We have orders coming from town grid companies that want substations in parks and housing streets, and the planners keep turning down bare steel boxes. I need a compact box-type substation, 400 kVA, 10 kV down to 400 V, faced with wood slats and delivered complete. Plan on 300 a year.

It sits in a 10 kV cable ring: 630 A through, 25 kA for 2 s, 75 kV impulse. The ring has to stay live when the transformer is off. Ring cables are single-core, 26 to 38 mm over the sheath, with M10 lugs, and come up through the floor. On the 400 V side we need three 250 A feeders and at least 60 kvar of power factor correction. It must run at full load in 40 °C outside air beside a dusty road. A fault on one phase must never leave the other two running. Nobody may reach high voltage before it is earthed, and an internal arc mustn't blow at the person in front. Switching can't depend on how briskly the operator moves, and no handle may need more than 250 N, as the standard asks.

The whole thing, filled and with everything that sticks out, stays within 3.5 x 2.4 x 2.8 m and 4.5 t. It gets craned in, and slings are never even, so let two lifting points take all of it. The roof carries 2.5 kN/m² of snow and the house is IP33. Doors open past a right angle and stay there with a 250 N gust at the free edge. The site gives you a plinth with M16 anchors, M12 earth straps at two sides, and a pit for anything that leaks. The transformer must come out later without cutting the house.

**Design reasoning**

**Two very different currents**

At 400 V, 400 kVA is 577 A. At 10 kV it is only 23 A. So the ring path needs 630 A parts, while the branch to the transformer (the tee) can be fused. For lifting, 4.5 t is 44 kN, so each of two points must take 22 kN.

**Three rooms, no corridor**

A walk-in aisle of 800 mm before the high-voltage (HV) gear would widen the roof from 2.1 to over 2.8 m, past the limit. Instead, each room opens straight to the outside. The transformer stands behind one long side and the HV gear behind the other. The low-voltage (LV) board stands across one end, in a room under 600 mm deep. The body is 2900 x 1900 mm.

The transformer is oil-filled. A dry one would need no oil catch, but its windings would stand in the dusty, damp air that cools the room. A kerb of 2150 x 786 x 120 mm holds about 200 litres and drains to the site's pit.

**Lifting from the base**

Roof eyes for the whole mass would need a load path through thin walls. I lift at the base, a welded ring of 100 x 50 x 6 mm channel in S235. Four 50 mm pins slide 150 mm out of sleeves. With the sling against the head, 22.1 kN x 150 mm on a section modulus of 12,270 mm³ gives 270 MPa. The transformer sits off centre, so I allow one pin 55% of the mass: 24.3 kN and 297 MPa. Lifting gear should bear twice its load without yielding, and S355 would yield at 335 MPa or so, only 1.1 times that. So the pins are of quenched and tempered 42CrMo4, which bears 650 MPa, 2.2 times as much. It welds badly, so an M12 bolt holds each pin's stop. The slings must hang upright from a spreader, clear of the roof. Each sleeve is held by the channel's web and by a stay further in.

**One rotor for closed, open and earthed**

The ring needs two load switches and the tee a third. A separate earthing switch would need an interlock against the main one. A single rotor with stops 60° apart can't be closed and earthed at once.

In air the open gap would need about 125 mm, but a knife tip 85 mm from the axis moves only 85 mm in 60°. So the knives turn in SF6 inside cast epoxy shells. The price is a strong greenhouse gas, which some markets now bar from new gear. Whether yours do is still open: please tell me before release, as the switches would then need another gas.

The busbars are copper, 30 x 8 mm, at 2.6 A/mm². The knives are CuCr1Zr, which keeps its strength when warm. Each end has six fingers of 8.67 x 3.5 mm, 182 mm² in all, so they run at 3.5 A/mm².

**Speed that the hand can't spoil**

A direct handle would draw an arc as slowly as the operator moves. Here one spring stands between two cranks, one for switching and one for earthing. The hand takes a crank over dead centre while its pin runs free in a slotted wheel. In the last 30° of a 90° throw, the spring alone moves the knives. At that point it gives 4.3 kN x 14.5 mm = 62 N·m at the wheel, and the 48:24 gears make that 31 N·m at the rotor.

The hand's peak is 3.25 kN x 27.3 mm = 89 N·m. With friction and damper drag I allow 105 N·m, an estimate. At 439 mm from the shaft that takes 239 N. A shutter on the rotor covers whichever shaft must not be worked.

**A tee that opens all three phases**

A circuit breaker would need a relay and a supply that may be missing. Fuses of 40 A with strikers need neither. Any striker lifts a common flap, which trips the tee switch through a link and latch. Its 80 N on a 288 mm arm, through levers of 61 and 30 mm, gives 11 N·m at the trip rocker; I estimate that 4 is needed. A pawl stops the handle from drawing the closed tee open slowly.

Earthing the tee also swings three blades into clips below the fuses, so both fuse ends are earthed. Only then does the cable door open, and only then can the keys to the transformer's mesh doors be released.

**Heat, rain and arc gas**

Losses are about 5.4 kW, an estimate. Vents alone would have 1.4 m of warm column, which at 10 K draws with about 0.5 Pa, too little for dust mats. A thermostat-controlled fan moves some 1700 m³/h, which warms by about 10 K. The cost is that full load in summer depends on a fan. If it stops, the oil can overheat, so give the oil thermometer a contact that trips the tee, on a supply apart from the fan's; the street then loses power.

Louvres fold inward to shed rain, with filter mats behind all but the fan's outlet, which has an insect screen. Weak flaps let arc gas out of the HV bays, backwards into the transformer room and down into the plinth, away from the operator.

**Wood that can dry, doors that hold**

Pine slats, 88 x 12 mm, pass through slotted steel rails that hold them 8.5 mm off the wall. Screwing them flat on the steel would trap water. The doors open 100°. A 250 N gust on a 1055 mm leaf pulls its stay with 250 x 1055 / 122 = 2.2 kN, so the stay hangs on 6 mm plate, not on the 2 mm skin.

**Making 300 a year**

That number doesn't call for press tools. Walls, doors, roof and bays are laser-cut and folded from sheet, mostly 1.5 and 2 mm, then welded or riveted. Folds need corner reliefs, and the rooms share profiles. Shafts, pins and bushes are turned, and the gears are hobbed. Most copper bars are sawn, bent and drilled.

Epoxy switch shells come to 1800 a year, enough for proper moulds. Their inserts need hexagons, grooves or flats to key in the resin. The lock boxes and levers are investment-cast, since each joins a pocket or grip to bosses and journals.

Breakers, fuses, arresters, capacitors, meters, tap switch, dampers, hinges, door gaskets and fan are bought.

**Order of assembly**

Weld the base, slide in the pins and screw on their stops, then weld on the floors and walls, and paint. Build the transformer, HV gear and LV board on the bench. Lower in the transformer and the LV board, pass the HV gear in through its doorway, and bolt them down. Fit links, cables and wiring. Hang the doors, bolt on the roof with six M10 bolts, then add vents, slats and signs. Test last.

**Check against the brief**

- **Size:** met. It is 3100 x 2100 x 2495 mm, and 2230 mm wide with all pins out.
- **Mass:** about 3.5 t with oil, an estimate; weigh the first one.
- **Lifting:** missed so far. At 4.5 t the worse pin reaches 297 MPa and would yield at 2.2 times its load, but only with upright slings. Sleeves and base must still be worked out for the same margin; then proof-load them with the pins.
- **Ring current, 630 A:** to be tested for temperature rise, first at the knife fingers.
- **25 kA for 2 s:** missed so far, and my main worry. The fingers see 137 A/mm², which would heat them by over 300 K if no heat flowed away. Make them 6 mm thick, not 3.5, which cuts the heating by (3.5 / 6)² to a third, with new springs and wider pockets. Leave a short root at 3.5 mm beside the solid knife, which cools it, so that they still bend under springs light enough for the drive; the heat in that root must still be worked out.
- **75 kV impulse:** to be tested. Busbars keep 130 mm or more from the sheets they pass through and 160 mm from each other.
- **Ring live with the transformer off:** met by the separate tee switch.
- **Ring cables:** met, with cleats for 26 to 38 mm and M10 terminals.
- **Output:** ratio met, 10,000 x 26 / 1126 x √3 = 400 V. The three 250 A feeders have 100 mm² branches; test their temperature rise.
- **Correction:** met. Three 30 kvar, 450 V units give 71 kvar at 400 V.
- **Full load at 40 °C:** missed so far, as a stopped fan leaves the oil unguarded. The thermometer's contact needs its own breaker in the LV board, a cable that keeps clear of the 10 kV bushings, and a way into the trip coil that doesn't join its supply to that of the mesh doors' switches. Work these out, then test the temperature rise.
- **IP33:** to be tested.
- **Fault on one phase:** three-pole trip provided; test it with each fuse.
- **Access only when earthed:** met by the bars and trapped keys.
- **Internal arc:** to be tested.
- **Switching speed:** spring-driven; to be tested.
- **Handle force:** 239 N estimated against 250 N, a thin margin; to be tested, and the bar made longer if it takes more.
- **Snow:** nine rafters reach about 46 MPa, counting only their webs. With four, the 2 mm skin would see about 260 MPa in a 742 mm bay if it only bent, and DC01 may yield at 140 MPa. The widest bay is now 320 mm, which leaves 48 MPa. The headers over the 2120 mm doorways must still be worked out. Then load-test it.
- **Doors:** 100° met; test the stay at 250 N.
- **Leaks:** met only with the site's pit, as the kerb holds less than the 365 litres of oil.
- **Plinth and earth:** met, with four 18 mm anchor holes and two M12 bosses. At the two anchors inside the LV board, a 2 mm plate on the floor levels their nuts with its front flange.
- **Transformer removal:** met. The roof, the links and the cable rails beside the transformer unbolt, but the rivets of the links' hood and upper barrier must be drilled out first.
- **300 a year:** the processes suit it; not costed.

**What comes next**

1. Work out the sleeves, base, door headers, finger roots and finger springs, and the thermometer's trip circuit.
2. Draw the thicker fingers, the trip circuit and whatever the sleeves, base and headers turn out to need, which the model below still lacks.
3. Test them, and all else that is still to be tested above; until everything passes, nothing is released.

design.py (build123d, millimetres) builds the pieces and their assembly, and ends with product, the parts list, where each made piece names the folder of its shop programs. Its other words: bodies: what moves as one, the first standing still; joins: how the copies of a body hold; joints: a tree, each at 0 in the pose drawn; stops: copies that meet at the end of a range; loops: pins that close a linkage; couples: gears, screws, belts and cables; followers: pushed along until they touch; springs: their two ends; order: each copy with the way it comes from, and how far; show: about six seconds of the product at work; stands: false if it is held, hung or bolted down; mounted: what a wall, door or bench holds; bends: pressed aside as the other moves; carries: the load of its use; yearly: how many are made in a year; spec: the ratings, loads, sizes and flows of such a product; drives: what moves each axis; tools: tool points with their payload; harnesses: wires and cables with their ends, holds and runs, cut to length; fills: oil, gas, sand, potting or vacuum in a vessel, not drawn. Part 1 of 9:

FILE: design.py
"""Compact box-type substation, 400 kVA, 10/0.4 kV, clad in wood slats."""
import math
from collections import defaultdict, namedtuple
from functools import cache
from itertools import pairwise

from build123d import *


# Sheet and fasteners
SHEET = 2
THIN = 1.5
BEND_R, CORNER_R = 2 * SHEET, 5  # inside, on the long folds of the house
HEXAGON = {5: (8, 3.5, 4.7), 6: (10, 4, 5.2), 8: (13, 5.3, 6.8), 10: (16, 6.4, 8.4), 12: (18, 7.5, 10.8), 16: (24, 10, 14.8)}  # across flats, head, nut
CLEAR = {4: 4.5, 5: 5.5, 6: 6.6, 8: 9, 10: 11, 12: 13.5, 16: 18}
PITCH = {4: 0.7, 5: 0.8, 6: 1, 8: 1.25, 10: 1.5, 12: 1.75, 16: 2, 20: 2.5}
RIVET_D, RIVET_HOLE = 4, 4.1
PIVOT_D, PIVOT_L, PIVOT_HOLE, SMALL_PIVOT_D, SMALL_PIVOT_HOLE = 8, 6, 8.3, 6, 6.3  # shoulder screws

# Body
LENGTH, WIDTH = 2900, 1900
BASE_H, BASE_FLANGE, BASE_WALL = 100, 50, 6  # channel
EAVE_Z, FASCIA_TOP, RIDGE_Z, OVERHANG = 2315, 2400, 2495, 100
WALL_TOP = EAVE_Z + SHEET
FLOOR_T, FLOOR_INSET = 3, 44
FLOOR_Z = BASE_H + FLOOR_T
DOOR_X, WIDE_OPENING, END_OPENING = 230, 1060, 865  # the seam of the long sides' doors; half of each opening
REBATE, REBATE_LIP, HEADER_Z, HEADER_FLANGE, SILL_TOP = 40, 25, 2278, 90, 135

# Rooms
LV_WALL_X, HV_WALL_Y, PARTITION_FLANGE = -862, -30, 30
CROSS_XS, SPINE_Y, OUTER_BEARER_X = (-1260, -930, -850), -40, 925  # backs of the cross members
TRAFO_X, TRAFO_Y, SKID_GAUGE, SKID_BOLTS = DOOR_X, -430, 660, 560
HV_X, HV_FRONT_Y, HV_BAY, HV_DEPTH, HV_H = 128, 845, 500, 840, 1600
LV_FRONT_X, LV_BAY, LV_DEPTH, LV_H = -1320, 550, 400, 1850
FOOT_BOLT = 22  # from the middle of an end sheet
HV_FOOT_YS, LV_FOOT_YS, HV_EARTH_Y = (220, 740), (35, 365), 80
POLE_YS = (295, 485, 675)  # behind the HV front
HV_PIT, LV_PIT = (380, 600), (200, 440)  # cable openings
PIT_FLAP, PIT_FLAP_X, BACK_FLAP, RELIEF_Z, RELIEF_DUCT, SLIT, FLAP_WEB = (120, 440), 115, (220, 110), 1380, 250, 3, 10  # arc relief
KERB, KERB_AT, KERB_T, OIL_DRAIN_AT = (2150, 786, 120), (275, -428), 3, (1200, -450)  # holds 200 litres, and drains to the site's oil pit
HV_PITS = [(HV_X - k * HV_BAY, HV_FRONT_Y - POLE_YS[1]) for k in (0, 1)]
LV_PITS = [(-1120, 0)]
LINK_Y, LINK_Z, LINK_PITCH, LINK_PLAY = -LV_BAY, 2060, 45, 1.5  # the LV links cross the partition, with room for their coat
LINK_YS = [LINK_Y + y for y in (-3 * LINK_PITCH, -LINK_PITCH, 0, LINK_PITCH)]  # neutral and phases
NOTCH_W, NOTCH_Y, NOTCH_Z = 300, LINK_Y - LINK_PITCH, 2000
NOTCH_RIVET_ZS = (2020, 2200)
TEE_GLANDS, GLAND_HOLE = [(1120, z) for z in (2180, 2100, 2020)], 40.3  # gland hole M40

# Lifting pins, lashing studs, earth bosses, anchors
PIN_X, PIN_HEAD, PIN_HEAD_T, PIN_STOP_T, PIN_DRAWN = 1025, 80, 12, 6, 35
PIN_D, PIN_STROKE, SLEEVE_D, SLEEVE_BORE, SLEEVE_L, SLEEVE_PROUD, STAY_IN, SLEEVE_STAY_T = 50, 150, 60, 51, 220, 3, 190, 10
STUD_Y, STUD_HEAD, STUD_HEAD_T, STUD_NECK, STUD_L = 755, 55, 22, 36, 50
ANCHOR_YS, REAR_BOSS_X, BOSS_D, BOSS_L, BOSS_THREAD = (740, 872), -700, 40, 50, 25

# Roof
EYE_X, EYE_Y = 735, 1028
ROOF_LIP, CEILING_T, CEILING_INSET, RAFTER_PITCH, FOAM = 20, 1.2, 7, 310, (260, 1680, 40)
ROOF_LOAD = 2500  # N/m2, IEC 62271-202
ROOF_BOLT_IN, ROOF_BOLT_US = 70, (-900, 0, 900)

# Leaves
LEAF_BOTTOM, LEAF_TOP, SEAM, JAMB_GAP = 108, 2275, 4, 3
LEAF_DEPTH, LEAF_MARGIN, GASKET_W, GASKET_T, GASKET_GRIP = 34, 20, 12, 9, 9
STIFFENER_ZS, STIFFENER_H = (890, 1530), 24
HINGE_ZS, HINGE_SIZE, HINGE_T, HINGE_R = (390, 1742, 2000), 60, 6, 7
DOOR_SWING = 100
STAY_Z, STAY_T, STAY_REACH, STAY_ON_LEAF, STAY_ON_FRAME, STAY_SEAT = 2235, 5, 60, 110, 300, (14, 2.5)
STAY_PLATE_T, STAY_TAB, STAY_RIB, STAY_RIB_DEPTH, STAY_RAIL_Z = 6, 80, (20, 760), 30, 2262
BIG_VENT, SMALL_VENT, VENT_RIM, BLADE_PITCH, BLADE_WEB, BLADE_RISE = (565, 465), (360, 260), 45, 46, 9, 23
LOW_VENT_Z, HIGH_VENT_Z = 240, 1680  # lower edges
VENT_DEPTH, MAT_T, FAN_BOX = 40, 10, (620, 520, 175)
FAN_BORE, FAN_DEPTH, FAN_HUB, FAN_SHAFT, FAN_ROTOR_ZS, FAN_BLADES, FAN_BLADE_ANGLE = 356, 100, 100, 12, (-95, -30), 5, 30
FAN_PLATE, FAN_SCREW_PITCH, FAN_GUARD_H, FAN_TERMINAL_AT = 440, 400, 10, (150, 180)

# Slats and their rails
SLAT_W, SLAT_T, SLAT_PITCH, LYING_SLATS = 88, 12, 113, 5
SLAT_COUNT = {WIDE_OPENING: 8, END_OPENING: 7}
PANEL_SLATS, PANEL_X = 4, -1140
FIELD_BOTTOM, FIELD_TOP, MIDDLE_RAIL_Z, LYING_Z = 744, 2250, 1358, 423
END_FIELD_TOPS = (HIGH_VENT_Z - 30, FIELD_TOP)  # no slat stands before the fan's outlet
RAIL_H, RAIL_FACE, RAIL_MARGIN, RAIL_RIVET, MIDDLE_RIVET, SLAT_END = 22, 27, 15, 41, 31, 3
CAP_TOP, CAP_FACE, HOOD_Z = 1098, 72, 1298  # the slat that stops below and above the lock

# Lock, about its spindle
LOCK_U, LOCK_Z, LOCK_PLATE, LOCK_POCKET, LOCK_RISE = 91, 1150, (100, 190), (73, 166), 42
COVER_PIN, COVER_SWING, PADLOCK_AT = (6, 117), 100, (16, -23)
LOCK_FLOOR, DRIVE_IN, DRIVE_T, CRANK, SPINDLE_D, SPINDLE_SQUARE = 27, 36, 6, 25, 14, 9
ROD_W, ROD_T, ROD_IN, ROD_RAMP, ROD_TIPS, GUIDE_ZS, ROD_GUIDE_T = 30, 5, 42.5, (4, 14), (116, 2272), (156, 2232), 6
MAGNET_AT, STRAP_Z, STRAP_IN = (-28, 45), 70, 36
STRAP_SCREWS = [(-20, STRAP_Z - 14), (-20, STRAP_Z + 14)]

# Signs
SIGN_Z, ROOM_SIGN, HAZARD_SIGN, SIGN_T = 1373, (204, 100), (272, 236), 1
ROOM_NAILS = [(u, z) for u in (-94, 94) for z in (8, 92)]
HAZARD_NAILS = [(-116, 10), (116, 10), (0, 214)]

# Mesh doors
MESH_IN, MESH_HALF, MESH_BOTTOM, MESH_TOP, INNER_DOOR_DEPTH, JAMB_T = 70, 985, 150, 2170, 28, 3
MESH_PITCH, MESH_WIRE, MESH_CELLS, MESH_HINGE_ZS, MESH_LATCH_U = 40, 3, (22, 23), (500, 1820), 72
MULLION_W, MULLION_CROWN, MULLION_H = 96, 40, 24

# Cam lock of the inner doors
CAM_LOCK_D = 19  # barrel's thread
CAM_LOCK_FLAT = 16  # barrel across its two flats
CAM_LOCK_L = 30  # barrel length under the head
CAM_LOCK_HEAD = 23  # head diameter
CAM_LOCK_HEADH = 2.5  # head height
CAM_LOCK_PLUG = 13  # plug diameter
CAM_LOCK_AF = 22  # nut across flats
CAM_LOCK_NUT = 3  # nut thickness
CAM_LOCK_DOOR = 2  # door thickness that the nut is drawn for
CAM_LOCK_CAM = 40  # cam length from the plug's axis
CAM_LOCK_CAMW = 16  # cam width
CAM_LOCK_CAMT = 2  # cam thickness
CAM_LOCK_OFFSET = 0  # cam's tip stands back from its root by; turned over, it stands forward
CAM_LOCK_SCREW = 8  # cam screw's head, across flats
CAM_LOCK_KEYW = 7.5  # key blade width
CAM_LOCK_KEYL = 16  # key blade length in the plug

# Transformer, from the floor under its middle
TANK_L, TANK_W, TANK_FLOOR_T, BAND_H, BAND_T, FINNED_H = 1100, 430, 6, 100, 4, 800
FIN_T, FIN_GAP, FIN_DEPTH, FIN_PITCH, FIN_RIM, FIN_COUNTS = 1.2, 6, 150, 45, 15, (23, 8)
RIM_W, RIM_T, LID_GASKET_W, LID_GASKET_T, LID_T, SKID_L = 50, 12, 42, 5, 8, 620
CONSERVATOR, CONSERVATOR_T, CONSERVATOR_AT, OIL_PIPE, OIL_PIPES, BREATHER_Y = (280, 660, 215), 3, (620, 0, 260), (42, 36), [(520, -150), (520, 150)], -250  # 37 litres; the oil swells by 29
CORE_STEPS, LIMB_PITCH, WINDOW_H, CORE_FOOT_H = ((185, 76), (160, 120), (120, 160), (70, 186)), 345, 450, 20  # strip width and stack; 1.5 T at 8.88 V a turn
CORE_FOOT, PACKING_T, FOOT_PIN, FOOT_PIN_Y = (80, 380, 15), 3, (20, 50), 170  # the core hangs from the lid, its feet 5 clear of the floor
COIL_H, COIL_DS = 400, (205, 211, 252, 268, 328)  # former, LV coil, barrier, HV coil
COIL_DUCTS, OIL_WAY_DEPTH, LEAD_RISE, STAR_TAIL_AT, STAR_Y, STAR_TOP = (12, 10, 5), 8, 14, (50, -103), -193, 100
CLAMP_L, CLAMP_FLANGE, CLAMP_T, LINER_T, YOKE_BOLT_X, TIE_Y, TIE_L, HANGER_T = 1040, 60, 6, 2, 480, 133, 680, 12
HV_BUSHINGS, LV_BUSHINGS = [(x, 110) for x in (-300, 0, 300)], [(x, -135) for x in (-490, -LIMB_PITCH, 0, LIMB_PITCH)]
HV_TANK_HOLE, HV_STUD_CIRCLE, LV_TANK_HOLE = 74, 123, 45  # tank holes for 12 to 36 kV 250 A, and for 1 kV 630 A
SEAT_T, HV_PORCELAIN, HV_COLLAR, HV_CAP_H, LV_PORCELAIN, FLAG_SEAT, FLAG_HOLE = 4, (-100, 240), 22, 33, (-30, 70), 100, 65
CAP_FLATS, HV_STEM_SEAL, HV_SEAL_SEAT, LV_STEM_SEAL, LV_SEAL_SEAT = 46, (12, 22, 11), (25, 9), (20, 32, 13), (35, 11)
LEAD_W, LEAD_T, LEAD_OUT, STEM_HEAD, HV_STEM_HEAD, FLAG_BOSS, FLAG_THREAD = 40, 6, -181, 20, (22, 7), 42, 33
TAP_GROUPS, TAP_PITCH, TAP_PINS, HV_LEAD_Y, LEAD_OUT_ANGLE = (-300, 0, 300), 16, (32, -60), 185, 55
LEAD_RAIL_L, LEAD_RAIL_YS, LEAD_RAIL_T, CLEAT_BORES = 820, (115, 200), 12, (10.2, 14.8)
TAP_AT, RELIEF_AT, THERMOMETER_AT, LID_LUG_X = (75, -10), (-470, 120), (-170, -90), 440

# HV switchgear, from the floor under the middle of its front
BAY_FLANGE, BULKHEAD_Y, BULKHEAD_DEPTH, BULKHEAD_Z, SWITCH_Z = 25, 130, 100, 950, 1130
SHELL_R, SHELL_WALL, SHELL_YS, SHELL_END, SHELL_FLANGE, SHELL_FLANGE_T = 125, 12, (160, 790), 25, 330, 16
CONTACT_R, BLADE_R, CONE_R, TERMINAL_R, TERMINAL_D, CONTACT_T, SWITCH_STEP, MEMBRANE, TERMINAL_THREAD = 65, 85, 190, 230, 32, 10, 60, (50, 2), 25
SHELL_BOLT_COUNT, SHELL_BOLT_PITCH, SHELL_BOLT_IN, NUT_BAR = 7, 98, 17, (25, 8)  # 5.6 kN a bolt when the membrane bursts
ROTOR_RS, KNIFE, KNIFE_POCKET, JAW_ROOT, JAW_LEAD_IN, FINGERS, FINGER_SLIT, FINGER_ROOT = (30, 42), (30, 17), (34, 28), 15, (3, 1), 3, 2, 22
FINGER_SPRING_T, FINGER_SPRING_BOW, FINGER_SPRING_RS, FINGER_SPRING_FREE = 0.8, 2.5, (30, 74, 81), 17  # knee, toe and tip; 15 N on each finger, 830 MPa
GAS_SEAL, RESIN_KEY, RESIN_KEY_YS, GAS_GAUGE_AT, GAS_GAUGE_D = (35, 7), 18, (195, 215), (-80, 65), 50
GAS_JOINT_YS, GAS_THREAD, GAS_PITCH, GAS_SPIGOT_L, GAS_SOCKET_L, GAS_RELIEF, GAS_FLATS, GAS_BORE = (42, 124, 156), 12, 1.5, 14, 19, (9.7, 3), 22, 5
GAS_RING, GAS_RING_SEAT, PORT_GROOVE = (12, 2), (17, 1.6), (18, 4)
CABLE_DOOR, CABLE_DOOR_Z, BAY_HINGE, BAY_HINGE_OUT = (440, 870), 495, 8, 20
FUSE_BODY, FUSE_D, FUSE_CAP, CLIP_REACH, POST_H, ARRESTER_H, ARRESTER_Z, TEE_LUG_X, TEE_LUG_Z = 292, 53, (45, 33), 39, 145, 230, 420, 40, 330  # HV fuse 292
EARTH_SPINE, EARTH_TAB, EARTH_TAB_Y, EARTH_BAR_Y, EARTH_BAR_Z = (98, 118), (148, 45), 235, 150, 60
SCREEN_XS, DOOR_BOND_X, BRAID_X, DOOR_BOND_Z = (-130, -165, -200), -80, 150, 260  # on the lower earth bar
SENSOR_SET, CLEAT_RAIL, CLEAT_Z, CLEAT, CLEAT_BORE, CLEAT_BOLTS = -27, (50, 6), 450, (60, 90, 50), 38, 64
HV_BAR, TAIL_T, CLIP_T, CLIP_W, CLIP_PRELOAD, FUSE_DROP, FUSE_SET, POST_R = (30, 8), 5, 0.8, 28, 3, 50, -25, 26  # a jaw is bent 3 degrees further than it sits: 15 N
FUSE_YS = [y + FUSE_SET for y in POLE_YS]
TEE_CABLE_D, LUG_T, CABLE_RAIL, CABLE_RAIL_ZS, RAIL_FOOT = 24, 3, (40, 5), (750, 1400), (65, 95, 112)  # a rail's leg, bolt and end, beyond its last cable
LUG_W, LUG_BARREL, TERMINATION_L, TERMINATION_SLEEVE, ANGLED_LUG_REACH = 26, 14, 260, (28, 196), 32
TEE_EXIT_Z = TEE_LUG_Z - LUG_BARREL / 2
PARTITION_RAIL_ZS = (1830, 2180)  # they unbolt, so that the transformer lifts out

# Spring mechanism, about the switch's shaft
GEAR_MODULE, PINION_TEETH, WHEEL_TEETH, GEAR_W, PINION_HUB, DRIVE_ANGLE = 3, 24, 48, 16, 44, 60
BUFFER, BUFFER_R, BUFFER_ANGLE, BUFFER_POCKET = (32, 16), 44, 245, 10
SPIGOT_D = 30  # the shaft bush's nose, on which the mechanism is centred
MECHANISM_Y, MECHANISM_T, MECHANISM_H, BACK_PLATE_T, END_PLAY, RUNNING_FIT, PRESS_FIT, DRIVE_FIT = 40, 6, 344, 6, 0.5, 0.06, 0.05, 0.03
SMALL_BUSH, LARGE_BUSH, WHEEL_SEAT, ROTOR_KEY, KEY_SEAT, KEYWAY_TOP = (20, 16), (30, 25), 28, (8, 20, 7), 8.5, 15.8  # bushes: seat and journal
CRANK_R, CRANK_OPEN, THROW, CRANK_PIN_D, CRANK_COLLAR, CRANK_ENDS = 40, 35, 90, 12, 18, (22, 10)
EYE_D, EYE_T, EYE_BORE, GUIDE_SEAT, GUIDE_COLLAR, GUIDE_L, GUIDE_FLOOR, GUIDE_ROD_D, GUIDE_SLEEVE_D = 26, 13, 12.2, 16, (40, 3), 84, 22, 14, 26
SPRING_D, SPRING_WIRE, SPRING_COILS, SPRING_FREE = 44, 8.5, 7.5, 124.5  # oil-tempered Cr-Si wire, 158 N/mm: 2.4 kN at rest, 4.6 kN at dead centre (95 long), 50 J a throw
SHUTTER_YS, SHUTTER_HUB, SHUTTER_W, SHUTTER_FLATS, SHUTTER_THREAD = (1, 3), 52, 30, 9, 18
DRIVE_SLOT_YS, HANDLE_PIN_D, HANDLE_LAG, HANDLE_DRAWN = (4, 14), 8, 45, 30
HANDLE_L, HANDLE_D, HANDLE_SOCKET, HANDLE_SOCKET_YS, HANDLE_SEAT, HANDLE_Y = 470, 20, 34, (-48, 28), 14, -38
LEVER_T, INTERLOCK_LIFT, INTERLOCK_SCREWS, KNOB_AT, KNOB, KNOB_SPIGOT, CATCH_Z, DOOR_BOLT_W = 5, 20, [(32, -5), (0, -50)], (-30, -48), (12, 52), 8, 890, 50
CATCH_REACH, BLOCKER_Z, BLOCKER_D, BLOCKER_BODY, BLOCKER_TRAVEL = 58, 886, 12, (20, 64), (-3, 28)

# Trip, lower earthing switch and key interlock of the tee, and the live-line indicators
ROCKER_X, ROCKER_Z, ROCKER_TAIL, ROCKER_ARM, ROCKER_JOURNAL, ROCKER_FLATS, PLUNGER_PIN = 137, 75, 30, 70, 12, 9, 6
TOOTH_RS, TOOTH_CLOSED, LATCH_AT, LATCH_BACK, LATCH_T, LATCH_PIN_D, LATCH_TAIL_AT, LATCH_TIP, LATCH_LIFT = (43.5, 45.5), 105, (40, 44), 8, 12, 10, (58, -5), 12, 8
OPENING_LEVER_R, OPENING_LEVER_YS, OPENING_ANCHOR, OPENING_SPRING, SPRING_POST = 45, (47, 62), (-125, -149), (28, 4), (16, 10)  # 8.6 N/mm: 250 N open, 480 N closed
POST_FLATS, POST_RELIEF, OPENING_LEVER_ENDS, CAM_NOSE_R = 13, (8.6, 1.5), (17, 11), 9
PAWL_REACH, PAWL_HUB, PAWL_BACK, PAWL_TOOTH, PAWL_TAIL, PAWL_LIFT, PAWL_PIVOT = 50, 24, 15, (11, 2.5), (88, 14), 10.5, (12, 16)
EARTHING_SHAFT_AT, EARTHING_SHAFT_D, EARTHING_JOURNAL, EARTHING_BLADE, EARTHING_LEVER_R, EARTHING_LEVER_YS = (228, 292), 20, 12, (203, 30, 5), 50, (59, 65)
KEY_LOCK, KEY_LOCK_AT, KEYS, KEY_BOLT, KEY_BOLT_Z, KEY_THROW = (80, 54), (-36, -124), [(-58, -132), (-22, -132)], 10, -106, 11
TRIP_SHAFT_AT, TRIP_BAR, TRIP_JOURNAL, FLAP_T, FLAP_FINGER, FLAP_ROOT, TRIP_KNOB_Z, TRIP_LIFT = (228, -232), 16, 10, 10, 20, 80, -20, 8
TRIP_COIL, TRIP_COIL_X, TRIP_COIL_Y, TRIP_STROKE = (55, 28, 30), 82, 27, 10
INDICATOR, INDICATOR_CUTOUT, INDICATOR_AT, TRIP_CABLE_ENTRY = (96, 48, 34), (92, 45), (-95, -70), (65, 1420)

# LV board, from the floor under the middle of its front
LV_DOOR, LV_DOOR_Z, LV_LATCH_X, END_COVER, END_COVER_AT = (490, 1770), 925, 200, (160, 1000), (100, 890)
PLATE_Y, PLATE_ZS, BREAKER_FRONT, BREAKER_GRIP = 134, (420, 1800), -24, 45
MAIN_BREAKER, FEEDER_BREAKER = (140, 255, 110, 45, 180, 10), (105, 161, 86, 35, 110, 8)  # width, height, depth, pole pitch, fixing holes, terminal screw
MAIN_Z, FEEDER_Z, FEEDER_PITCH, METER_X, CONTROLLER_Z = 1560, 900, 112, 165, 1730
BUSBAR, LINK_BAR, BRANCH_BAR, INSULATOR_H, BRACKET_T = (40, 10), (30, 10), (20, 5), 50, 5
BUS_ZS, NEUTRAL_Z, BUS_POSTS, NEUTRAL_POSTS, CT_X, CT_SCREW = (1300, 1200, 1100), 580, (-235, 235, 635), (-220, 635), 400, 37
BUS_PITCH, SURGE_TAPS, SURGE_NEUTRAL_X = 100, (315, 340, 365), 375
PE_Z, PE_L, MAIN_EARTH_X, SURGE_EARTH_X = 445, 1200, 340, 425
LINK_HOOD, LINK_HOOD_YS, LINK_HOOD_RIVET_Y, SPACER_XS, SPACER, SPACER_BOLTS = 150, (10, 452), 150, (-400, 140), (40, 276, 20), 246
DIN_ZS, SHELF_Z, CAN, CAN_BLOCK_H, CAN_Y, CAN_PITCH = {"capacitor": (1520, 1250, 1000), "feeder": (), "incomer": (860,)}, 520, (116, 235), 35, 65, 145

# Control gear and wiring
RailUnit = namedtuple("RailUnit", "w h depth nose shoulder ways pitch tiers")  # tiers: the rows of terminals, from the back
MODULAR_BREAKER = RailUnit(53.4, 85, 68, 45, 44, 3, 17.8, [30])
SURGE_PROTECTOR = RailUnit(72, 90, 66, 45, 44, 4, 17.8, [18, 38])
CONTACTOR = RailUnit(55, 114, 130, 68.4, 91, 3, 17.8, [20, 67])
DISTRIBUTOR = RailUnit(126, 90, 60, 50, 50, 9, 13.5, [30])
TERMINAL_STRIP = RailUnit(68, 72, 42, 30, 36, 9, 6.2, [14, 36])
THERMOSTAT = RailUnit(33, 60, 38, 40, 30, 2, 10, [20])
HEATER = RailUnit(60, 110, 85, 84, 50, 3, 10, [20])
DIN_L, SHORT_DIN_L, DIN_RIVET_IN, DIN_STAND, MOUTH = 380, 200, 15, 2, 3
METER, CONTROLLER, LAMP = (72, 68, 45), (96, 92, 60), (350, 34, 40)  # bezel, cut-out, depth; length, width, height
GROMMET_HOLE, GROMMET_BORE, GROMMET_Y, FEED_Z, CONTROL_ZS, HOUSE_EXIT = 35, 28, 104, 690, (1030, 1750), (35, 690)
UPRIGHT_TIES = {"capacitor": [(212, 900), (212, 1400), (-150, 1690), (-215, 1350)], "feeder": [(150, 1400)], "incomer": [(-215, 1150), (-215, 1250), (-215, 1350), (-140, 1590)]}
LEVEL_TIES = {"capacitor": [(-190, 1130), (-50, 1130), (95, 1130), (60, 1750)], "feeder": [(-100, 1750)], "incomer": [(-100, 1030), (-50, 985)]}
JUNCTION_X, JUNCTION_Z, HEATER_Z, HOUSE_RUN_Z, LV_PASSAGE, HV_PASSAGE_Z = 1300, 1400, 500, 2230, (-150, 2230), 1180
BOND_STUD_SEAT, BOND_STUD_IN, BOND_LOOP, BASE_EARTH_Y, TANK_EARTH_Y = 4, 70, 150, -420, -785
BOND_ZS = {"transformer": STIFFENER_ZS[1], "LV": 2150, "HV": STIFFENER_ZS[1]}  # the LV bay doors swing under their loops
DOOR_TIE, TIE_BRIDGE_H, DOOR_RUN_X, DOOR_STUD_ZS = (-150, 1570), 8, 92, {"capacitor": 1500, "incomer": 1200}
DOOR_SWITCH_U, DOOR_SWITCH_Y, DOOR_SWITCH_Z, DOOR_SWITCH_PRESS = 74, 19, 2127, 4

CUT = Mode.SUBTRACT
ON_FLOOR = (Align.CENTER, Align.CENTER, Align.MIN)
CENTRE = [(0, 0)]
BOTH = (-1, 1)
WAY = {"X": Vector(1, 0, 0), "Y": Vector(0, 1, 0), "Z": Vector(0, 0, 1)}


# Features. A place across an axis is given by the other two coordinates, in the order x, y, z.

def row(count, pitch, middle=0):
    return [middle + (k - (count - 1) / 2) * pitch for k in range(count)]


def grid(us, vs):
    return [(u, v) for u in us for v in vs]


def polar(radius, angle):
    return radius * math.cos(math.radians(angle)), radius * math.sin(math.radians(angle))


def shifted(*places):
    return tuple(map(sum, zip(*places)))


def across(axis, at):
    return {"X": Plane.YZ.offset(at), "Y": Plane.XZ.offset(-at), "Z": Plane.XY.offset(at)}[axis]


def pad(sketch, axis, start, end, mode=Mode.ADD):
    """Extrudes a sketch along an axis."""
    extrude(across(axis, min(start, end)) * sketch, amount=abs(end - start), dir=WAY[axis], mode=mode)


def block(xs, ys, zs, mode=Mode.ADD):
    with Locations(tuple(sum(span) / 2 for span in (xs, ys, zs))):
        Box(*(abs(b - a) for a, b in (xs, ys, zs)), mode=mode)


def wide(size, middle=0):
    return middle - size / 2, middle + size / 2


def circles(d, places=CENTRE):
    with BuildSketch() as sketch:
        with Locations(*places):
            Circle(d / 2)
    return sketch.sketch


def rectangles(w, h, places=CENTRE, r=0):
    with BuildSketch() as sketch:
        with Locations(*places):
            RectangleRounded(w, h, r) if r else Rectangle(w, h)
    return sketch.sketch


def upright_slots(travel, places, w=PIVOT_HOLE):
    with BuildSketch() as sketch:
        with Locations(*places):
            SlotCenterToCenter(travel, w, rotation=90)
    return sketch.sketch


def flap_slits(reach, span, middle, turn=0):
    """Two flaps, each held by two webs at its outer edge, which bend at some 4 kPa and let an arc's gas out."""
    with BuildSketch() as sketch:
        with PolarLocations(middle, 2, turn):
            Rectangle(reach + 2 * SLIT, span + 2 * SLIT)
            Rectangle(reach, span, mode=CUT)
            with Locations(*grid([reach / 2], row(2, 0.6 * span))):
                Rectangle(3 * SLIT, FLAP_WEB, mode=CUT)
    return sketch.sketch


def hexagon(flats, sides=6):
    with BuildSketch() as sketch:
        RegularPolygon(flats / 2, sides, major_radius=False)
    return sketch.sketch


def outline(corners):
    """A polygon; a third number rounds that corner."""
    if sum(a[0] * b[1] - a[1] * b[0] for a, b in zip(corners, corners[1:] + corners[:1])) < 0:
        corners = corners[::-1]
    with BuildSketch() as sketch:
        Polygon(*(c[:2] for c in corners), align=None)
        for u, v, r in (c for c in corners if len(c) == 3):
            fillet(sketch.vertices().sort_by_distance((u, v, 0))[0], r)
    return sketch.sketch


def lever_outline(hub, tip, reach):
    """Two round ends, the first about the origin, and the tangents between them."""
    with BuildSketch() as shape:
        angle, flank = math.degrees(math.atan2(*reach[::-1])), math.degrees(math.acos((hub - tip) / math.hypot(*reach)))
        add(outline([shifted(centre, polar(r, angle + side * flank)) for centre, r, side in (((0, 0), hub, -1), (reach, tip, -1), (reach, tip, 1), ((0, 0), hub, 1))]))
        add([circles(2 * hub), circles(2 * tip, [reach])])
    return shape.sketch


def folded(line, t, r=None):
    """The section of a bent sheet: line runs along one face, the metal lies to its left, r is the inside radius."""
    r = r or t
    ways = [(Vector(b) - Vector(a)).normalized() for a, b in zip(line, line[1:])]
    face, back = [], []
    for point, a, b in zip(line, ways[:1] + ways, ways + ways[-1:]):
        other = Vector(point) + Vector(-a.Y - b.Y, a.X + b.X) * (t / (1 + a.dot(b)))
        turn = a.cross(b).Z
        radii = ((), ()) if abs(turn) < 1e-6 else ((r + t,), (r,)) if turn > 0 else ((r,), (r + t,))
        face.append((*point, *radii[0]))
        back.append((other.X, other.Y, *radii[1]))
    return outline(face + back[::-1])


def bosses(d, axis, start, end, places=CENTRE):
    pad(circles(d, places), axis, start, end)


def holes(d, axis, start, end, places=CENTRE):
    pad(circles(d, places), axis, start, end, CUT)


def turned(profile, axis="Z", at=(0, 0, 0), mode=Mode.ADD):
    """Revolves a profile of (radius, height) about an axis."""
    plane = Plane(at, (1, 0, 0), (0, -1, 0) if axis == "Z" else (0, 0, 1))
    revolve(plane * outline(profile), Axis(at, WAY[axis]), mode=mode)


def pan(w, h, depth, t, z=0, top=True):
    """A tray with its face on y = 0, its middle at height z and its flanges toward +y, relieved at the corners."""
    r = 2 * t
    relief, ear = r + t + 0.5, t + 0.3

    def section(size, closed=True):
        return [(-size / 2, depth), (-size / 2, 0), (size / 2, 0)] + [(size / 2, depth)] * closed
    pad(folded(section(w), t, r), "Z", *wide(h - 2 * relief, z))
    pad(folded([(v, z + u) for u, v in section(h, top)][::-1], t, r), "X", *wide(w - 2 * relief))
    for side in BOTH:
        block(wide(t, side * (w - t) / 2), (relief, depth), wide(h - 2 * ear, z))
    for side in BOTH[:1 + top]:
        block(wide(w - 2 * ear), (relief, depth), wide(t, z + side * (h - t) / 2))


def mirrored(part, plane):
    with BuildPart() as other:
        mirror(part, plane)
    return other.part


def slab(w, d, h):
    with BuildPart() as part:
        Box(w, d, h, align=ON_FLOOR)
    return part.part


def ring(outer, inner, h):
    with BuildPart() as part:
        Cylinder(outer / 2, h, align=ON_FLOOR)
        holes(inner, "Z", 0, h)
    return part.part


# Standard parts

def hex_bolt(d, length):
    flats, head, _ = HEXAGON[d]
    with BuildPart() as bolt:
        pad(hexagon(flats), "Z", 0, head)
        bosses(d, "Z", -length, 0)
    return bolt.part


def flange_bolt(d, length):
    with BuildPart() as bolt:
        add(hex_bolt(d, length))
        bosses(2.2 * d, "Z", 0, 0.2 * d)
    return bolt.part


def hex_nut(d, high=None):
    with BuildPart() as nut:
        pad(hexagon(HEXAGON[d][0]), "Z", 0, high or HEXAGON[d][2])
        holes(d, "Z", 0, d)
    return nut.part


def pan_screw(d, length):
    head, high = {4: (8, 3.1), 4.8: (9.5, 3.7), 5: (9.5, 3.7), 6: (12, 4.6)}[d]
    with BuildPart() as screw:
        turned([(0, -length), (d / 2, -length), (d / 2, 0), (head / 2, 0), (head / 2, high, high / 2), (0, high)])
        for w, h in ((0.8 * d, 0.2 * d), (0.2 * d, 0.8 * d)):
            pad(rectangles(w, h), "Z", high / 2, high, CUT)
    return screw.part


def socket_screw(d, length):
    with BuildPart() as screw:
        turned([(0, -length), (d / 2, -length), (d / 2, 0), (HEXAGON[d][0] / 2, 0), (HEXAGON[d][0] / 2, d, d / 10), (0, d)])
        pad(hexagon(0.75 * d), "Z", d / 2, d, CUT)
    return screw.part


def blind_rivet(grip):
    r = RIVET_D / 2
    with BuildPart() as rivet:  # as set, with its mandrel
        turned([(0, 1.7), (r, 1.7), (4.2, 0.6), (4.2, 0), (r, 0), (r, -grip), (2.9, -grip), (r, -grip - RIVET_D), (0, -grip - RIVET_D)])
    return rivet.part


def shoulder_screw(shoulder):
    d, head, high = {6: (5, 10, 4.5), 8: (6, 13, 5.5)}[shoulder]
    with BuildPart() as screw:
        turned([(0, -d), (d / 2, -d), (d / 2, 0), (shoulder / 2, 0), (shoulder / 2, PIVOT_L), (head / 2, PIVOT_L), (head / 2, PIVOT_L + high), (0, PIVOT_L + high)])
        pad(hexagon(shoulder / 2), "Z", PIVOT_L + 2.2, PIVOT_L + high, CUT)
    return screw.part


def dowel(d, length):
    with BuildPart() as pin:
        Cylinder(d / 2, length, align=ON_FLOOR)
    return pin.part


def knurled_pin(d, length):
    with BuildPart() as pin:
        add(dowel(d, length))
        bosses(d + 0.08, "Z", length - 3, length)
    return pin.part


def spring_pin(d, length):
    with BuildPart() as pin:  # as it sits in its hole
        add(ring(d + PRESS_FIT, d - 3, length))
        block((0, d), wide(1), (0, length), CUT)
    return pin.part


# Base

def channel(length, coped=()):
    """Along y, its back on x = 0 and its flanges toward -x. A coped end reaches into another channel."""
    with BuildPart() as bar:
        block((-BASE_FLANGE, 0), wide(length), (0, BASE_H))
        block((-BASE_FLANGE, -BASE_WALL), wide(length), (BASE_WALL, BASE_H - BASE_WALL), CUT)
        for end, z in grid(coped, (0, BASE_H)):
            block((-BASE_FLANGE, 0), wide(2 * (BASE_FLANGE - BASE_WALL), end * length / 2), wide(2 * BASE_WALL + 1, z), CUT)
    return bar.part


def mitred_channel(length):
    with BuildPart() as bar:
        add(channel(length))
        for end in BOTH:
            pad(outline([(0, end * length / 2), (-BASE_FLANGE, end * length / 2), (-BASE_FLANGE, end * (length / 2 - BASE_FLANGE))]), "Z", 0, BASE_H, CUT)
    return bar.part


def make_long_channel():
    with BuildPart() as bar:
        add(mitred_channel(LENGTH))
        holes(SLEEVE_D + 0.1, "X", -BASE_WALL, 0, grid((-PIN_X, PIN_X), [BASE_H / 2]))
    return bar.part


def make_end_channel():
    return mitred_channel(WIDTH)


INSIDE_X, INSIDE_Y = LENGTH / 2 - BASE_WALL, WIDTH / 2 - BASE_WALL
FRONT_BEARER_Y, REAR_BEARER_Y = (SPINE_Y - INSIDE_Y) / 2, (SPINE_Y + BASE_WALL + INSIDE_Y) / 2
TRAFO_BOLTS = grid(row(2, SKID_GAUGE, TRAFO_X), row(2, SKID_BOLTS, TRAFO_Y))
HV_BOLTS = grid(row(2, 3 * HV_BAY + 2 * FOOT_BOLT, HV_X), [HV_FRONT_Y - y for y in HV_FOOT_YS])
HV_EARTH = (HV_BOLTS[-1][0], HV_FRONT_Y - HV_EARTH_Y)
LV_BOLTS = grid([LV_FRONT_X + y for y in LV_FOOT_YS], row(2, 3 * LV_BAY + 2 * FOOT_BOLT))
BASE_EARTH, TANK_EARTH = (CROSS_XS[0] - BASE_FLANGE / 2, BASE_EARTH_Y), (TRAFO_X - SKID_GAUGE / 2, TANK_EARTH_Y)
CROSS_HOLES = [(-BASE_FLANGE / 2, y) for _, y in LV_BOLTS[:2] + [BASE_EARTH]]
FRONT_HOLES = [(-BASE_FLANGE / 2, TANK_EARTH_Y - FRONT_BEARER_Y)]
REAR_HOLES = [(-BASE_FLANGE / 2, y - REAR_BEARER_Y) for _, y in HV_BOLTS[:2] + [HV_EARTH]]


def anchor_holes(x, *ys):
    """The site's M16 anchors go down through floor and channel just inside the doors, and are tightened from above"""
    holes(CLEAR[16], "Z", 0, BASE_H, grid([x], ys))


def make_cross_channel():
    with BuildPart() as bar:
        add(channel(2 * INSIDE_Y, BOTH))
        holes(CLEAR[10], "Z", BASE_H - BASE_WALL, BASE_H, CROSS_HOLES)
        anchor_holes(-BASE_FLANGE / 2, *wide(2 * ANCHOR_YS[0]))
    return bar.part


def make_spine_channel():
    return channel(INSIDE_X - CROSS_XS[2], [1])


def make_front_bearer():
    with BuildPart() as bar:
        add(channel(INSIDE_Y + SPINE_Y, [-1]))
        holes(CLEAR[16], "Z", BASE_H - BASE_WALL, BASE_H, [(-BASE_FLANGE / 2, y - FRONT_BEARER_Y) for _, y in TRAFO_BOLTS[:2]])
        holes(CLEAR[10], "Z", BASE_H - BASE_WALL, BASE_H, FRONT_HOLES)
        anchor_holes(-BASE_FLANGE / 2, -ANCHOR_YS[1] - FRONT_BEARER_Y)
    return bar.part


def make_rear_bearer():
    with BuildPart() as bar:
        add(channel(INSIDE_Y - SPINE_Y - BASE_WALL, BOTH))
        holes(CLEAR[10], "Z", BASE_H - BASE_WALL, BASE_H, REAR_HOLES)
        anchor_holes(-BASE_FLANGE / 2, ANCHOR_YS[1] - REAR_BEARER_Y)
    return bar.part


def sleeve_stay(left, right):
    with BuildPart() as plate:
        block((left, right), wide(SLEEVE_STAY_T), wide(84))
        holes(SLEEVE_D + 0.1, "Y", *wide(SLEEVE_STAY_T))
    return plate.part


def make_short_sleeve_stay():
    return sleeve_stay(CROSS_XS[0] + PIN_X, CROSS_XS[1] - BASE_WALL + PIN_X)


def make_long_sleeve_stay():
    return sleeve_stay(OUTER_BEARER_X - PIN_X, INSIDE_X - PIN_X)


def make_pin_sleeve():
    return ring(SLEEVE_D, SLEEVE_BORE, SLEEVE_L)


PIN_L = SLEEVE_L + PIN_STROKE


def make_lifting_pin():
    with BuildPart() as pin:
        turned([(0, -PIN_L), (PIN_D / 2 - 2, -PIN_L), (PIN_D / 2, 2 - PIN_L), (PIN_D / 2, 0), (PIN_HEAD / 2, 0, 2), (PIN_HEAD / 2, PIN_HEAD_T, 2), (0, PIN_HEAD_T)])
        holes(12, "Z", -PIN_L, BOSS_THREAD - PIN_L)  # M12 for its stop
    return pin.part


def make_pin_stop():
    return ring(70, CLEAR[12], PIN_STOP_T)  # screwed on, as the pin's steel welds badly


def make_lashing_stud():
    neck = STUD_L - STUD_HEAD_T
    with BuildPart() as stud:  # a chain goes behind its head, to lash the house on a lorry or draw it along its plinth
        turned([(0, 0), (STUD_NECK / 2, 0), (STUD_NECK / 2, neck), (STUD_HEAD / 2, neck, 1), (STUD_HEAD / 2, STUD_L, 2), (0, STUD_L)])
    return stud.part


def make_earth_boss():
    with BuildPart() as boss:
        turned([(0, 0), (BOSS_D / 2, 0), (BOSS_D / 2, BOSS_L, 2), (0, BOSS_L)])
        holes(12, "Z", BOSS_L - BOSS_THREAD, BOSS_L)  # M12 for the site's earth strap
    return boss.part


def pit_screws(pit, places):
    return [(x + u, y + v) for x, y in places for u, v in grid(row(2, pit[0] + 30), row(2, pit[1] - 100))]


def floor(xs, ys, bolts, d, pit=None, pits=()):
    with BuildPart() as plate:
        block(xs, ys, (0, FLOOR_T))
        holes(CLEAR[d], "Z", 0, FLOOR_T, bolts)
        if pit:
            pad(rectangles(*pit, pits, 10), "Z", 0, FLOOR_T, CUT)
            holes(6, "Z", 0, FLOOR_T, pit_screws(pit, pits))
    return plate.part


FLOOR_X, FLOOR_Y = LENGTH / 2 - FLOOR_INSET, WIDTH / 2 - FLOOR_INSET


def make_transformer_floor():
    with BuildPart() as plate:
        add(floor((LV_WALL_X + 6, FLOOR_X), (-FLOOR_Y, HV_WALL_Y - 2), TRAFO_BOLTS, 16))
        holes(CLEAR[10], "Z", 0, FLOOR_T, [TANK_EARTH])
        holes(SLEEVE_BORE, "Z", 0, FLOOR_T, [OIL_DRAIN_AT])
        anchor_holes(OUTER_BEARER_X - BASE_FLANGE / 2, -ANCHOR_YS[1])
    return plate.part


def make_oil_kerb():
    x, y = KERB[0] / 2, KERB[1] / 2
    with BuildPart() as band:
        pad(folded([(-x, 0), (-x, -y), (x, -y), (x, 0)], KERB_T), "Z", 0, KERB[2])
    return band.part


def make_oil_spigot():
    return ring(SLEEVE_D, SLEEVE_BORE, BASE_H - 10)


def make_hv_floor():
    with BuildPart() as plate:
        add(floor((LV_WALL_X + 6, FLOOR_X), (HV_WALL_Y + PARTITION_FLANGE + 2, FLOOR_Y), HV_BOLTS + [HV_EARTH], 10, HV_PIT, HV_PITS))
        pad(Pos(HV_X + HV_BAY, HV_PITS[0][1]) * flap_slits(*PIT_FLAP, PIT_FLAP_X), "Z", 0, FLOOR_T, CUT)  # under the fuses
        anchor_holes(HV_EARTH[0], ANCHOR_YS[1])
    return plate.part


def make_lv_floor():
    with BuildPart() as plate:
        add(floor((-FLOOR_X, LV_WALL_X - PARTITION_FLANGE - 2), (-FLOOR_Y, FLOOR_Y), LV_BOLTS + [BASE_EARTH], 10, LV_PIT, LV_PITS))
        anchor_holes(BASE_EARTH[0], *wide(2 * ANCHOR_YS[0]))
    return plate.part


def make_anchor_packing():
    with BuildPart() as plate:  # levels an anchor's nut with the LV board's front flange
        block((LV_FRONT_X + BAY_FLANGE + 2 - BASE_EARTH[0], 20), wide(50), (0, SHEET))
        pad(Rot(0, 0, 90) * upright_slots(30, [(0, 15)], CLEAR[16]), "Z", 0, SHEET, CUT)
    return plate.part


HV_GROMMETS, LV_GROMMETS = grid([0], [y - POLE_YS[1] for y in POLE_YS]), grid([0], row(3, 130))


def gland_plate(pit, grommets):
    with BuildPart() as plate:  # aluminium, so that no steel closes round one phase
        pad(rectangles(pit[0] + 60, pit[1] + 40, r=8), "Z", 0, FLOOR_T)
        holes(60, "Z", 0, FLOOR_T, grommets)
        holes(CLEAR[6], "Z", 0, FLOOR_T, pit_screws(pit, CENTRE))
    return plate.part


def make_hv_gland_plate():
    with BuildPart() as plate:  # an arc among the cables vents into the plinth
        add(gland_plate(HV_PIT, HV_GROMMETS))
        pad(flap_slits(*PIT_FLAP, PIT_FLAP_X), "Z", 0, FLOOR_T, CUT)
    return plate.part


def make_lv_gland_plate():
    return gland_plate(LV_PIT, LV_GROMMETS)


def make_cable_grommet():
    with BuildPart() as cone:  # cut to the cable's size on site
        turned([(0, 45), (10, 45), (28, 3), (35, 3), (35, 0), (30, 0), (30, -FLOOR_T), (31, -FLOOR_T), (29, -6), (25, -6), (25, 2), (8, 42), (0, 42)])
    return cone.part


# Walls

def leaf_width(opening):
    return opening - JAMB_GAP - SEAM / 2


def leaf_middle(opening):
    return SEAM / 2 + leaf_width(opening) / 2


def corner(long_leg, end_door=True):
    """A corner at the origin, its long leg toward +x, with a rebate at each edge that takes a door."""
    end_leg = WIDTH / 2 - END_OPENING
    line = [(REBATE, end_leg), (0, end_leg), (0, 0), (long_leg, 0), (long_leg, REBATE), (long_leg + REBATE_LIP, REBATE)]
    with BuildPart() as wall:
        pad(folded([(REBATE, end_leg + REBATE_LIP)] * end_door + line, SHEET, CORNER_R), "Z", BASE_H, WALL_TOP)
    return wall.part


@cache
def make_front_corner_wall():
    with BuildPart() as wall:
        add(corner(LENGTH / 2 + DOOR_X - WIDE_OPENING))
        holes(RIVET_HOLE, "Y", 0, SHEET, [(LENGTH / 2 + PANEL_X + u, z) for u, z in screen_rivets(PANEL_SLATS)])
    return wall.part


def make_rear_corner_wall():
    return mirrored(make_front_corner_wall(), Plane.XZ)


@cache
def make_rear_post():
    return corner(LENGTH / 2 - DOOR_X - WIDE_OPENING, end_door=False)


def make_front_post():
    return mirrored(make_rear_post(), Plane.YZ)


FAN_AT = (-leaf_middle(END_OPENING), HIGH_VENT_Z + BIG_VENT[1] / 2)


def make_end_wall():
    with BuildPart() as wall:
        pad(folded([(-END_OPENING, REBATE - 4), (-END_OPENING, 0), (END_OPENING, 0), (END_OPENING, REBATE - 4)], SHEET, BEND_R), "Z", BASE_H, WALL_TOP)
        holes(RIVET_HOLE, "Y", 0, SHEET, [(side * leaf_middle(END_OPENING) + u, z) for side, top in zip(BOTH, END_FIELD_TOPS) for u, z in screen_rivets(SLAT_COUNT[END_OPENING], top=top)])
        vent_opening(BIG_VENT, *FAN_AT)
    return wall.part


def header(opening):
    with BuildPart() as beam:
        pad(folded([(HEADER_FLANGE, WALL_TOP - HEADER_Z), (0, WALL_TOP - HEADER_Z), (0, 0), (REBATE, 0), (REBATE, -REBATE_LIP)], SHEET, BEND_R), "X", -opening, opening)
        for side in BOTH:  # notched round the jambs' lips
            block(wide(2 * REBATE_LIP + 1, side * opening), (REBATE - BEND_R - 1, HEADER_FLANGE), (-REBATE_LIP, WALL_TOP - HEADER_Z), CUT)
    return beam.part


def make_long_header():
    with BuildPart() as beam:
        add(header(WIDE_OPENING))
        holes(CLEAR[10] + 1, "Z", 10, WALL_TOP - HEADER_Z, grid(ROOF_BOLT_US, [ROOF_BOLT_IN]))
    return beam.part


def make_end_header():
    return header(END_OPENING)


def sill(opening):
    with BuildPart() as angle:
        pad(folded([(REBATE, SILL_TOP - BASE_H), (REBATE, SHEET), (4, SHEET)], SHEET, BEND_R), "X", *wide(2 * (opening - REBATE_LIP) - 1))
    return angle.part


def make_long_sill():
    return sill(WIDE_OPENING)


def make_end_sill():
    return sill(END_OPENING)


WALL_H, WALL_MIDDLE = WALL_TOP - BASE_H, (WALL_TOP + BASE_H) / 2
HV_WALL_W = (LENGTH / 2 - SHEET - LV_WALL_X) / 2
HV_WALL_XS = row(2, HV_WALL_W, LV_WALL_X + HV_WALL_W)
NOTCH_RIVETS = grid(row(2, NOTCH_W + 30, NOTCH_Y), NOTCH_RIVET_ZS)


def make_lv_partition():
    with BuildPart() as wall:
        pan(WIDTH - 2 * SHEET, WALL_H, PARTITION_FLANGE, SHEET, z=WALL_MIDDLE)
        block(wide(NOTCH_W, NOTCH_Y), (0, PARTITION_FLANGE), (NOTCH_Z, WALL_TOP), CUT)
        holes(RIVET_HOLE, "Y", 0, SHEET, NOTCH_RIVETS)
        holes(GROMMET_HOLE, "Y", 0, SHEET, [LV_PASSAGE])
    return wall.part


RELIEF_WINDOWS = grid(row(3, HV_BAY, HV_X), [FLOOR_Z + RELIEF_Z])
PARTITION_RAIL_BOLT = HV_BUSHINGS[-1][0] + RAIL_FOOT[1]


def hv_partition(middle):
    def own(places):
        return [(x - middle, z) for x, z in places if abs(x - middle) < HV_WALL_W / 2]
    with BuildPart() as wall:
        pan(HV_WALL_W, WALL_H, PARTITION_FLANGE, SHEET, z=WALL_MIDDLE)
        pad(rectangles(RELIEF_DUCT - 10, RELIEF_DUCT - 10, own(RELIEF_WINDOWS), 5), "Y", 0, SHEET, CUT)
        holes(CLEAR[6], "Y", 0, SHEET, own(grid(wide(2 * PARTITION_RAIL_BOLT, TRAFO_X), PARTITION_RAIL_ZS)))
    return wall.part


def make_hv_partition():
    return hv_partition(HV_WALL_XS[0])


def make_hv_cable_partition():
    with BuildPart() as wall:
        add(hv_partition(HV_WALL_XS[1]))
        holes(GLAND_HOLE, "Y", 0, SHEET, [(x - HV_WALL_XS[1], z) for x, z in TEE_GLANDS])
        holes(GROMMET_HOLE, "Y", 0, SHEET, [(JUNCTION_X - HV_WALL_XS[1], HV_PASSAGE_Z)])
        holes(RIVET_HOLE, "Y", 0, SHEET, grid(din_rivets(SHORT_DIN_L, JUNCTION_X - HV_WALL_XS[1]), (JUNCTION_Z, HEATER_Z)))
    return wall.part


def make_relief_duct():
    half = RELIEF_DUCT / 2
    with BuildPart() as collar:  # an arc at the busbars vents through it into the transformer's room, away from the operator
        pad(folded([(0.2, -half), (half, -half), (half, half), (-half, half), (-half, -half), (-0.2, -half)], SHEET, BEND_R), "Y", SHEET, HV_FRONT_Y - HV_DEPTH - HV_WALL_Y - 3)
    return collar.part


# The fan draws some 1700 m3/h against the 55 Pa of vents, mats and screen: 5400 W warm that air by 10 K.

FAN_SCREWS = grid(wide(FAN_SCREW_PITCH), wide(FAN_SCREW_PITCH))


def make_fan_box():
    with BuildPart() as box:
        pan(*FAN_BOX, THIN)
        holes(FAN_BORE + 8, "Y", 0, THIN)
        holes(3.7, "Y", 0, THIN, FAN_SCREWS)
    return box.part


def make_fan_case():
    with BuildPart() as fan:
        pad(rectangles(FAN_PLATE, FAN_PLATE, r=10), "Z", 0, THIN)
        holes(5.2, "Z", 0, THIN, FAN_SCREWS)
        bosses(FAN_BORE + 2 * THIN, "Z", -FAN_DEPTH, FAN_GUARD_H)
        holes(FAN_BORE, "Z", -FAN_DEPTH, FAN_GUARD_H - 2)
        pad(rectangles(FAN_BORE, 9, grid([0], row(32, 11))) & circles(FAN_BORE - 2), "Z", 0, FAN_GUARD_H, CUT)  # finger guard
        block(wide(12), wide(FAN_BORE + 1), (0, FAN_GUARD_H))
        bosses(FAN_HUB, "Z", FAN_ROTOR_ZS[1] + 0.5, FAN_GUARD_H)
        holes(FAN_SHAFT + 0.1, "Z", FAN_ROTOR_ZS[1], 0)
        pad(rectangles(60, 60, [FAN_TERMINAL_AT], 5), "Z", THIN, 30)
    return fan.part

def make_fan_impeller():
    with BuildPart() as impeller:
        with Locations((0, 0, sum(FAN_ROTOR_ZS) / 2)), PolarLocations(FAN_BORE / 3, FAN_BLADES):
            Box(FAN_BORE / 2, 90, 2, rotation=(-FAN_BLADE_ANGLE, 0, 0))
        pad(circles(FAN_BORE - 6), "Z", *FAN_ROTOR_ZS, Mode.INTERSECT)
        bosses(FAN_HUB, "Z", *FAN_ROTOR_ZS)
        bosses(FAN_SHAFT, "Z", FAN_ROTOR_ZS[1], -1)
    return impeller.part


# Roof, about the middle of the eaves' lower edge

ROOF_X, ROOF_Y = LENGTH / 2 + OVERHANG, WIDTH / 2 + OVERHANG
FASCIA_H, RIDGE_H = FASCIA_TOP - EAVE_Z, RIDGE_Z - EAVE_Z
SKIN_DROP = SHEET * math.hypot(1, (RIDGE_H - FASCIA_H) / ROOF_Y)
ROOF_PITCH = math.degrees(math.atan2(RIDGE_H - FASCIA_H, ROOF_Y))
EYE_SEATS = [Location((x, -EYE_Y, RIDGE_H - (RIDGE_H - FASCIA_H) * EYE_Y / ROOF_Y), (ROOF_PITCH, 0, 0)) for x in (-EYE_X, EYE_X)]
ROOF_BOLTS = grid([DOOR_X + u for u in ROOF_BOLT_US], row(2, WIDTH - 2 * ROOF_BOLT_IN))


def make_roof_skin():
    with BuildPart() as skin:
        pad(folded([(-0.2, RIDGE_H), (-ROOF_Y, FASCIA_H), (-ROOF_Y, 0), (ROOF_LIP - ROOF_Y, 0)], SHEET, BEND_R), "X", -ROOF_X, ROOF_X)
        with Locations(*EYE_SEATS):
            Cylinder(CLEAR[8] / 2, 4 * SHEET, mode=CUT)
    return skin.part


def roof_web(bottom, reach, flange):
    """An upright plate that follows the roof's underside, with a flange toward +x."""
    edge, fold = RIDGE_H - SKIN_DROP - (RIDGE_H - FASCIA_H) * reach / ROOF_Y, bottom + BEND_R + SHEET + 1
    relief = reach - ROOF_LIP + SHEET
    half = [(relief, fold), (relief, bottom + SHEET), (reach, bottom + SHEET, BEND_R + 1), (reach, edge, BEND_R + 1)]
    with BuildPart() as web:
        pad(outline(half + [(0, RIDGE_H - SKIN_DROP)] + [(-y, *rest) for y, *rest in half[::-1]]), "X", 0, SHEET)
        pad(folded([(0, fold + 1), (0, bottom), (flange, bottom)], SHEET, BEND_R), "Y", *wide(2 * (reach - ROOF_LIP)))
    return web.part


def make_gable():
    return roof_web(0, ROOF_Y - SHEET, ROOF_LIP)


def make_rafter():
    return roof_web(SHEET + CEILING_T, ROOF_Y - 10, 30)


def make_ceiling():
    with BuildPart() as sheet:
        block(wide(2 * (ROOF_X - CEILING_INSET)), (CEILING_INSET - ROOF_Y, 0), wide(CEILING_T))
        holes(CLEAR[10], "Z", -1, 1, [(x, y) for x, y in ROOF_BOLTS if y < 0])
        pad(rectangles(80, 2.5, grid(row(12, 240), [-WIDTH / 2 - 40])), "Z", -1, 1, CUT)  # the roof space breathes under the eaves
    return sheet.part


def make_roof_foam():
    return slab(*FOAM)


def nut_plate(w, h, d):
    with BuildPart() as plate:
        pad(rectangles(w, h, r=5), "Z", 0, 10)
        holes(d, "Z", 0, 10)
    return plate.part
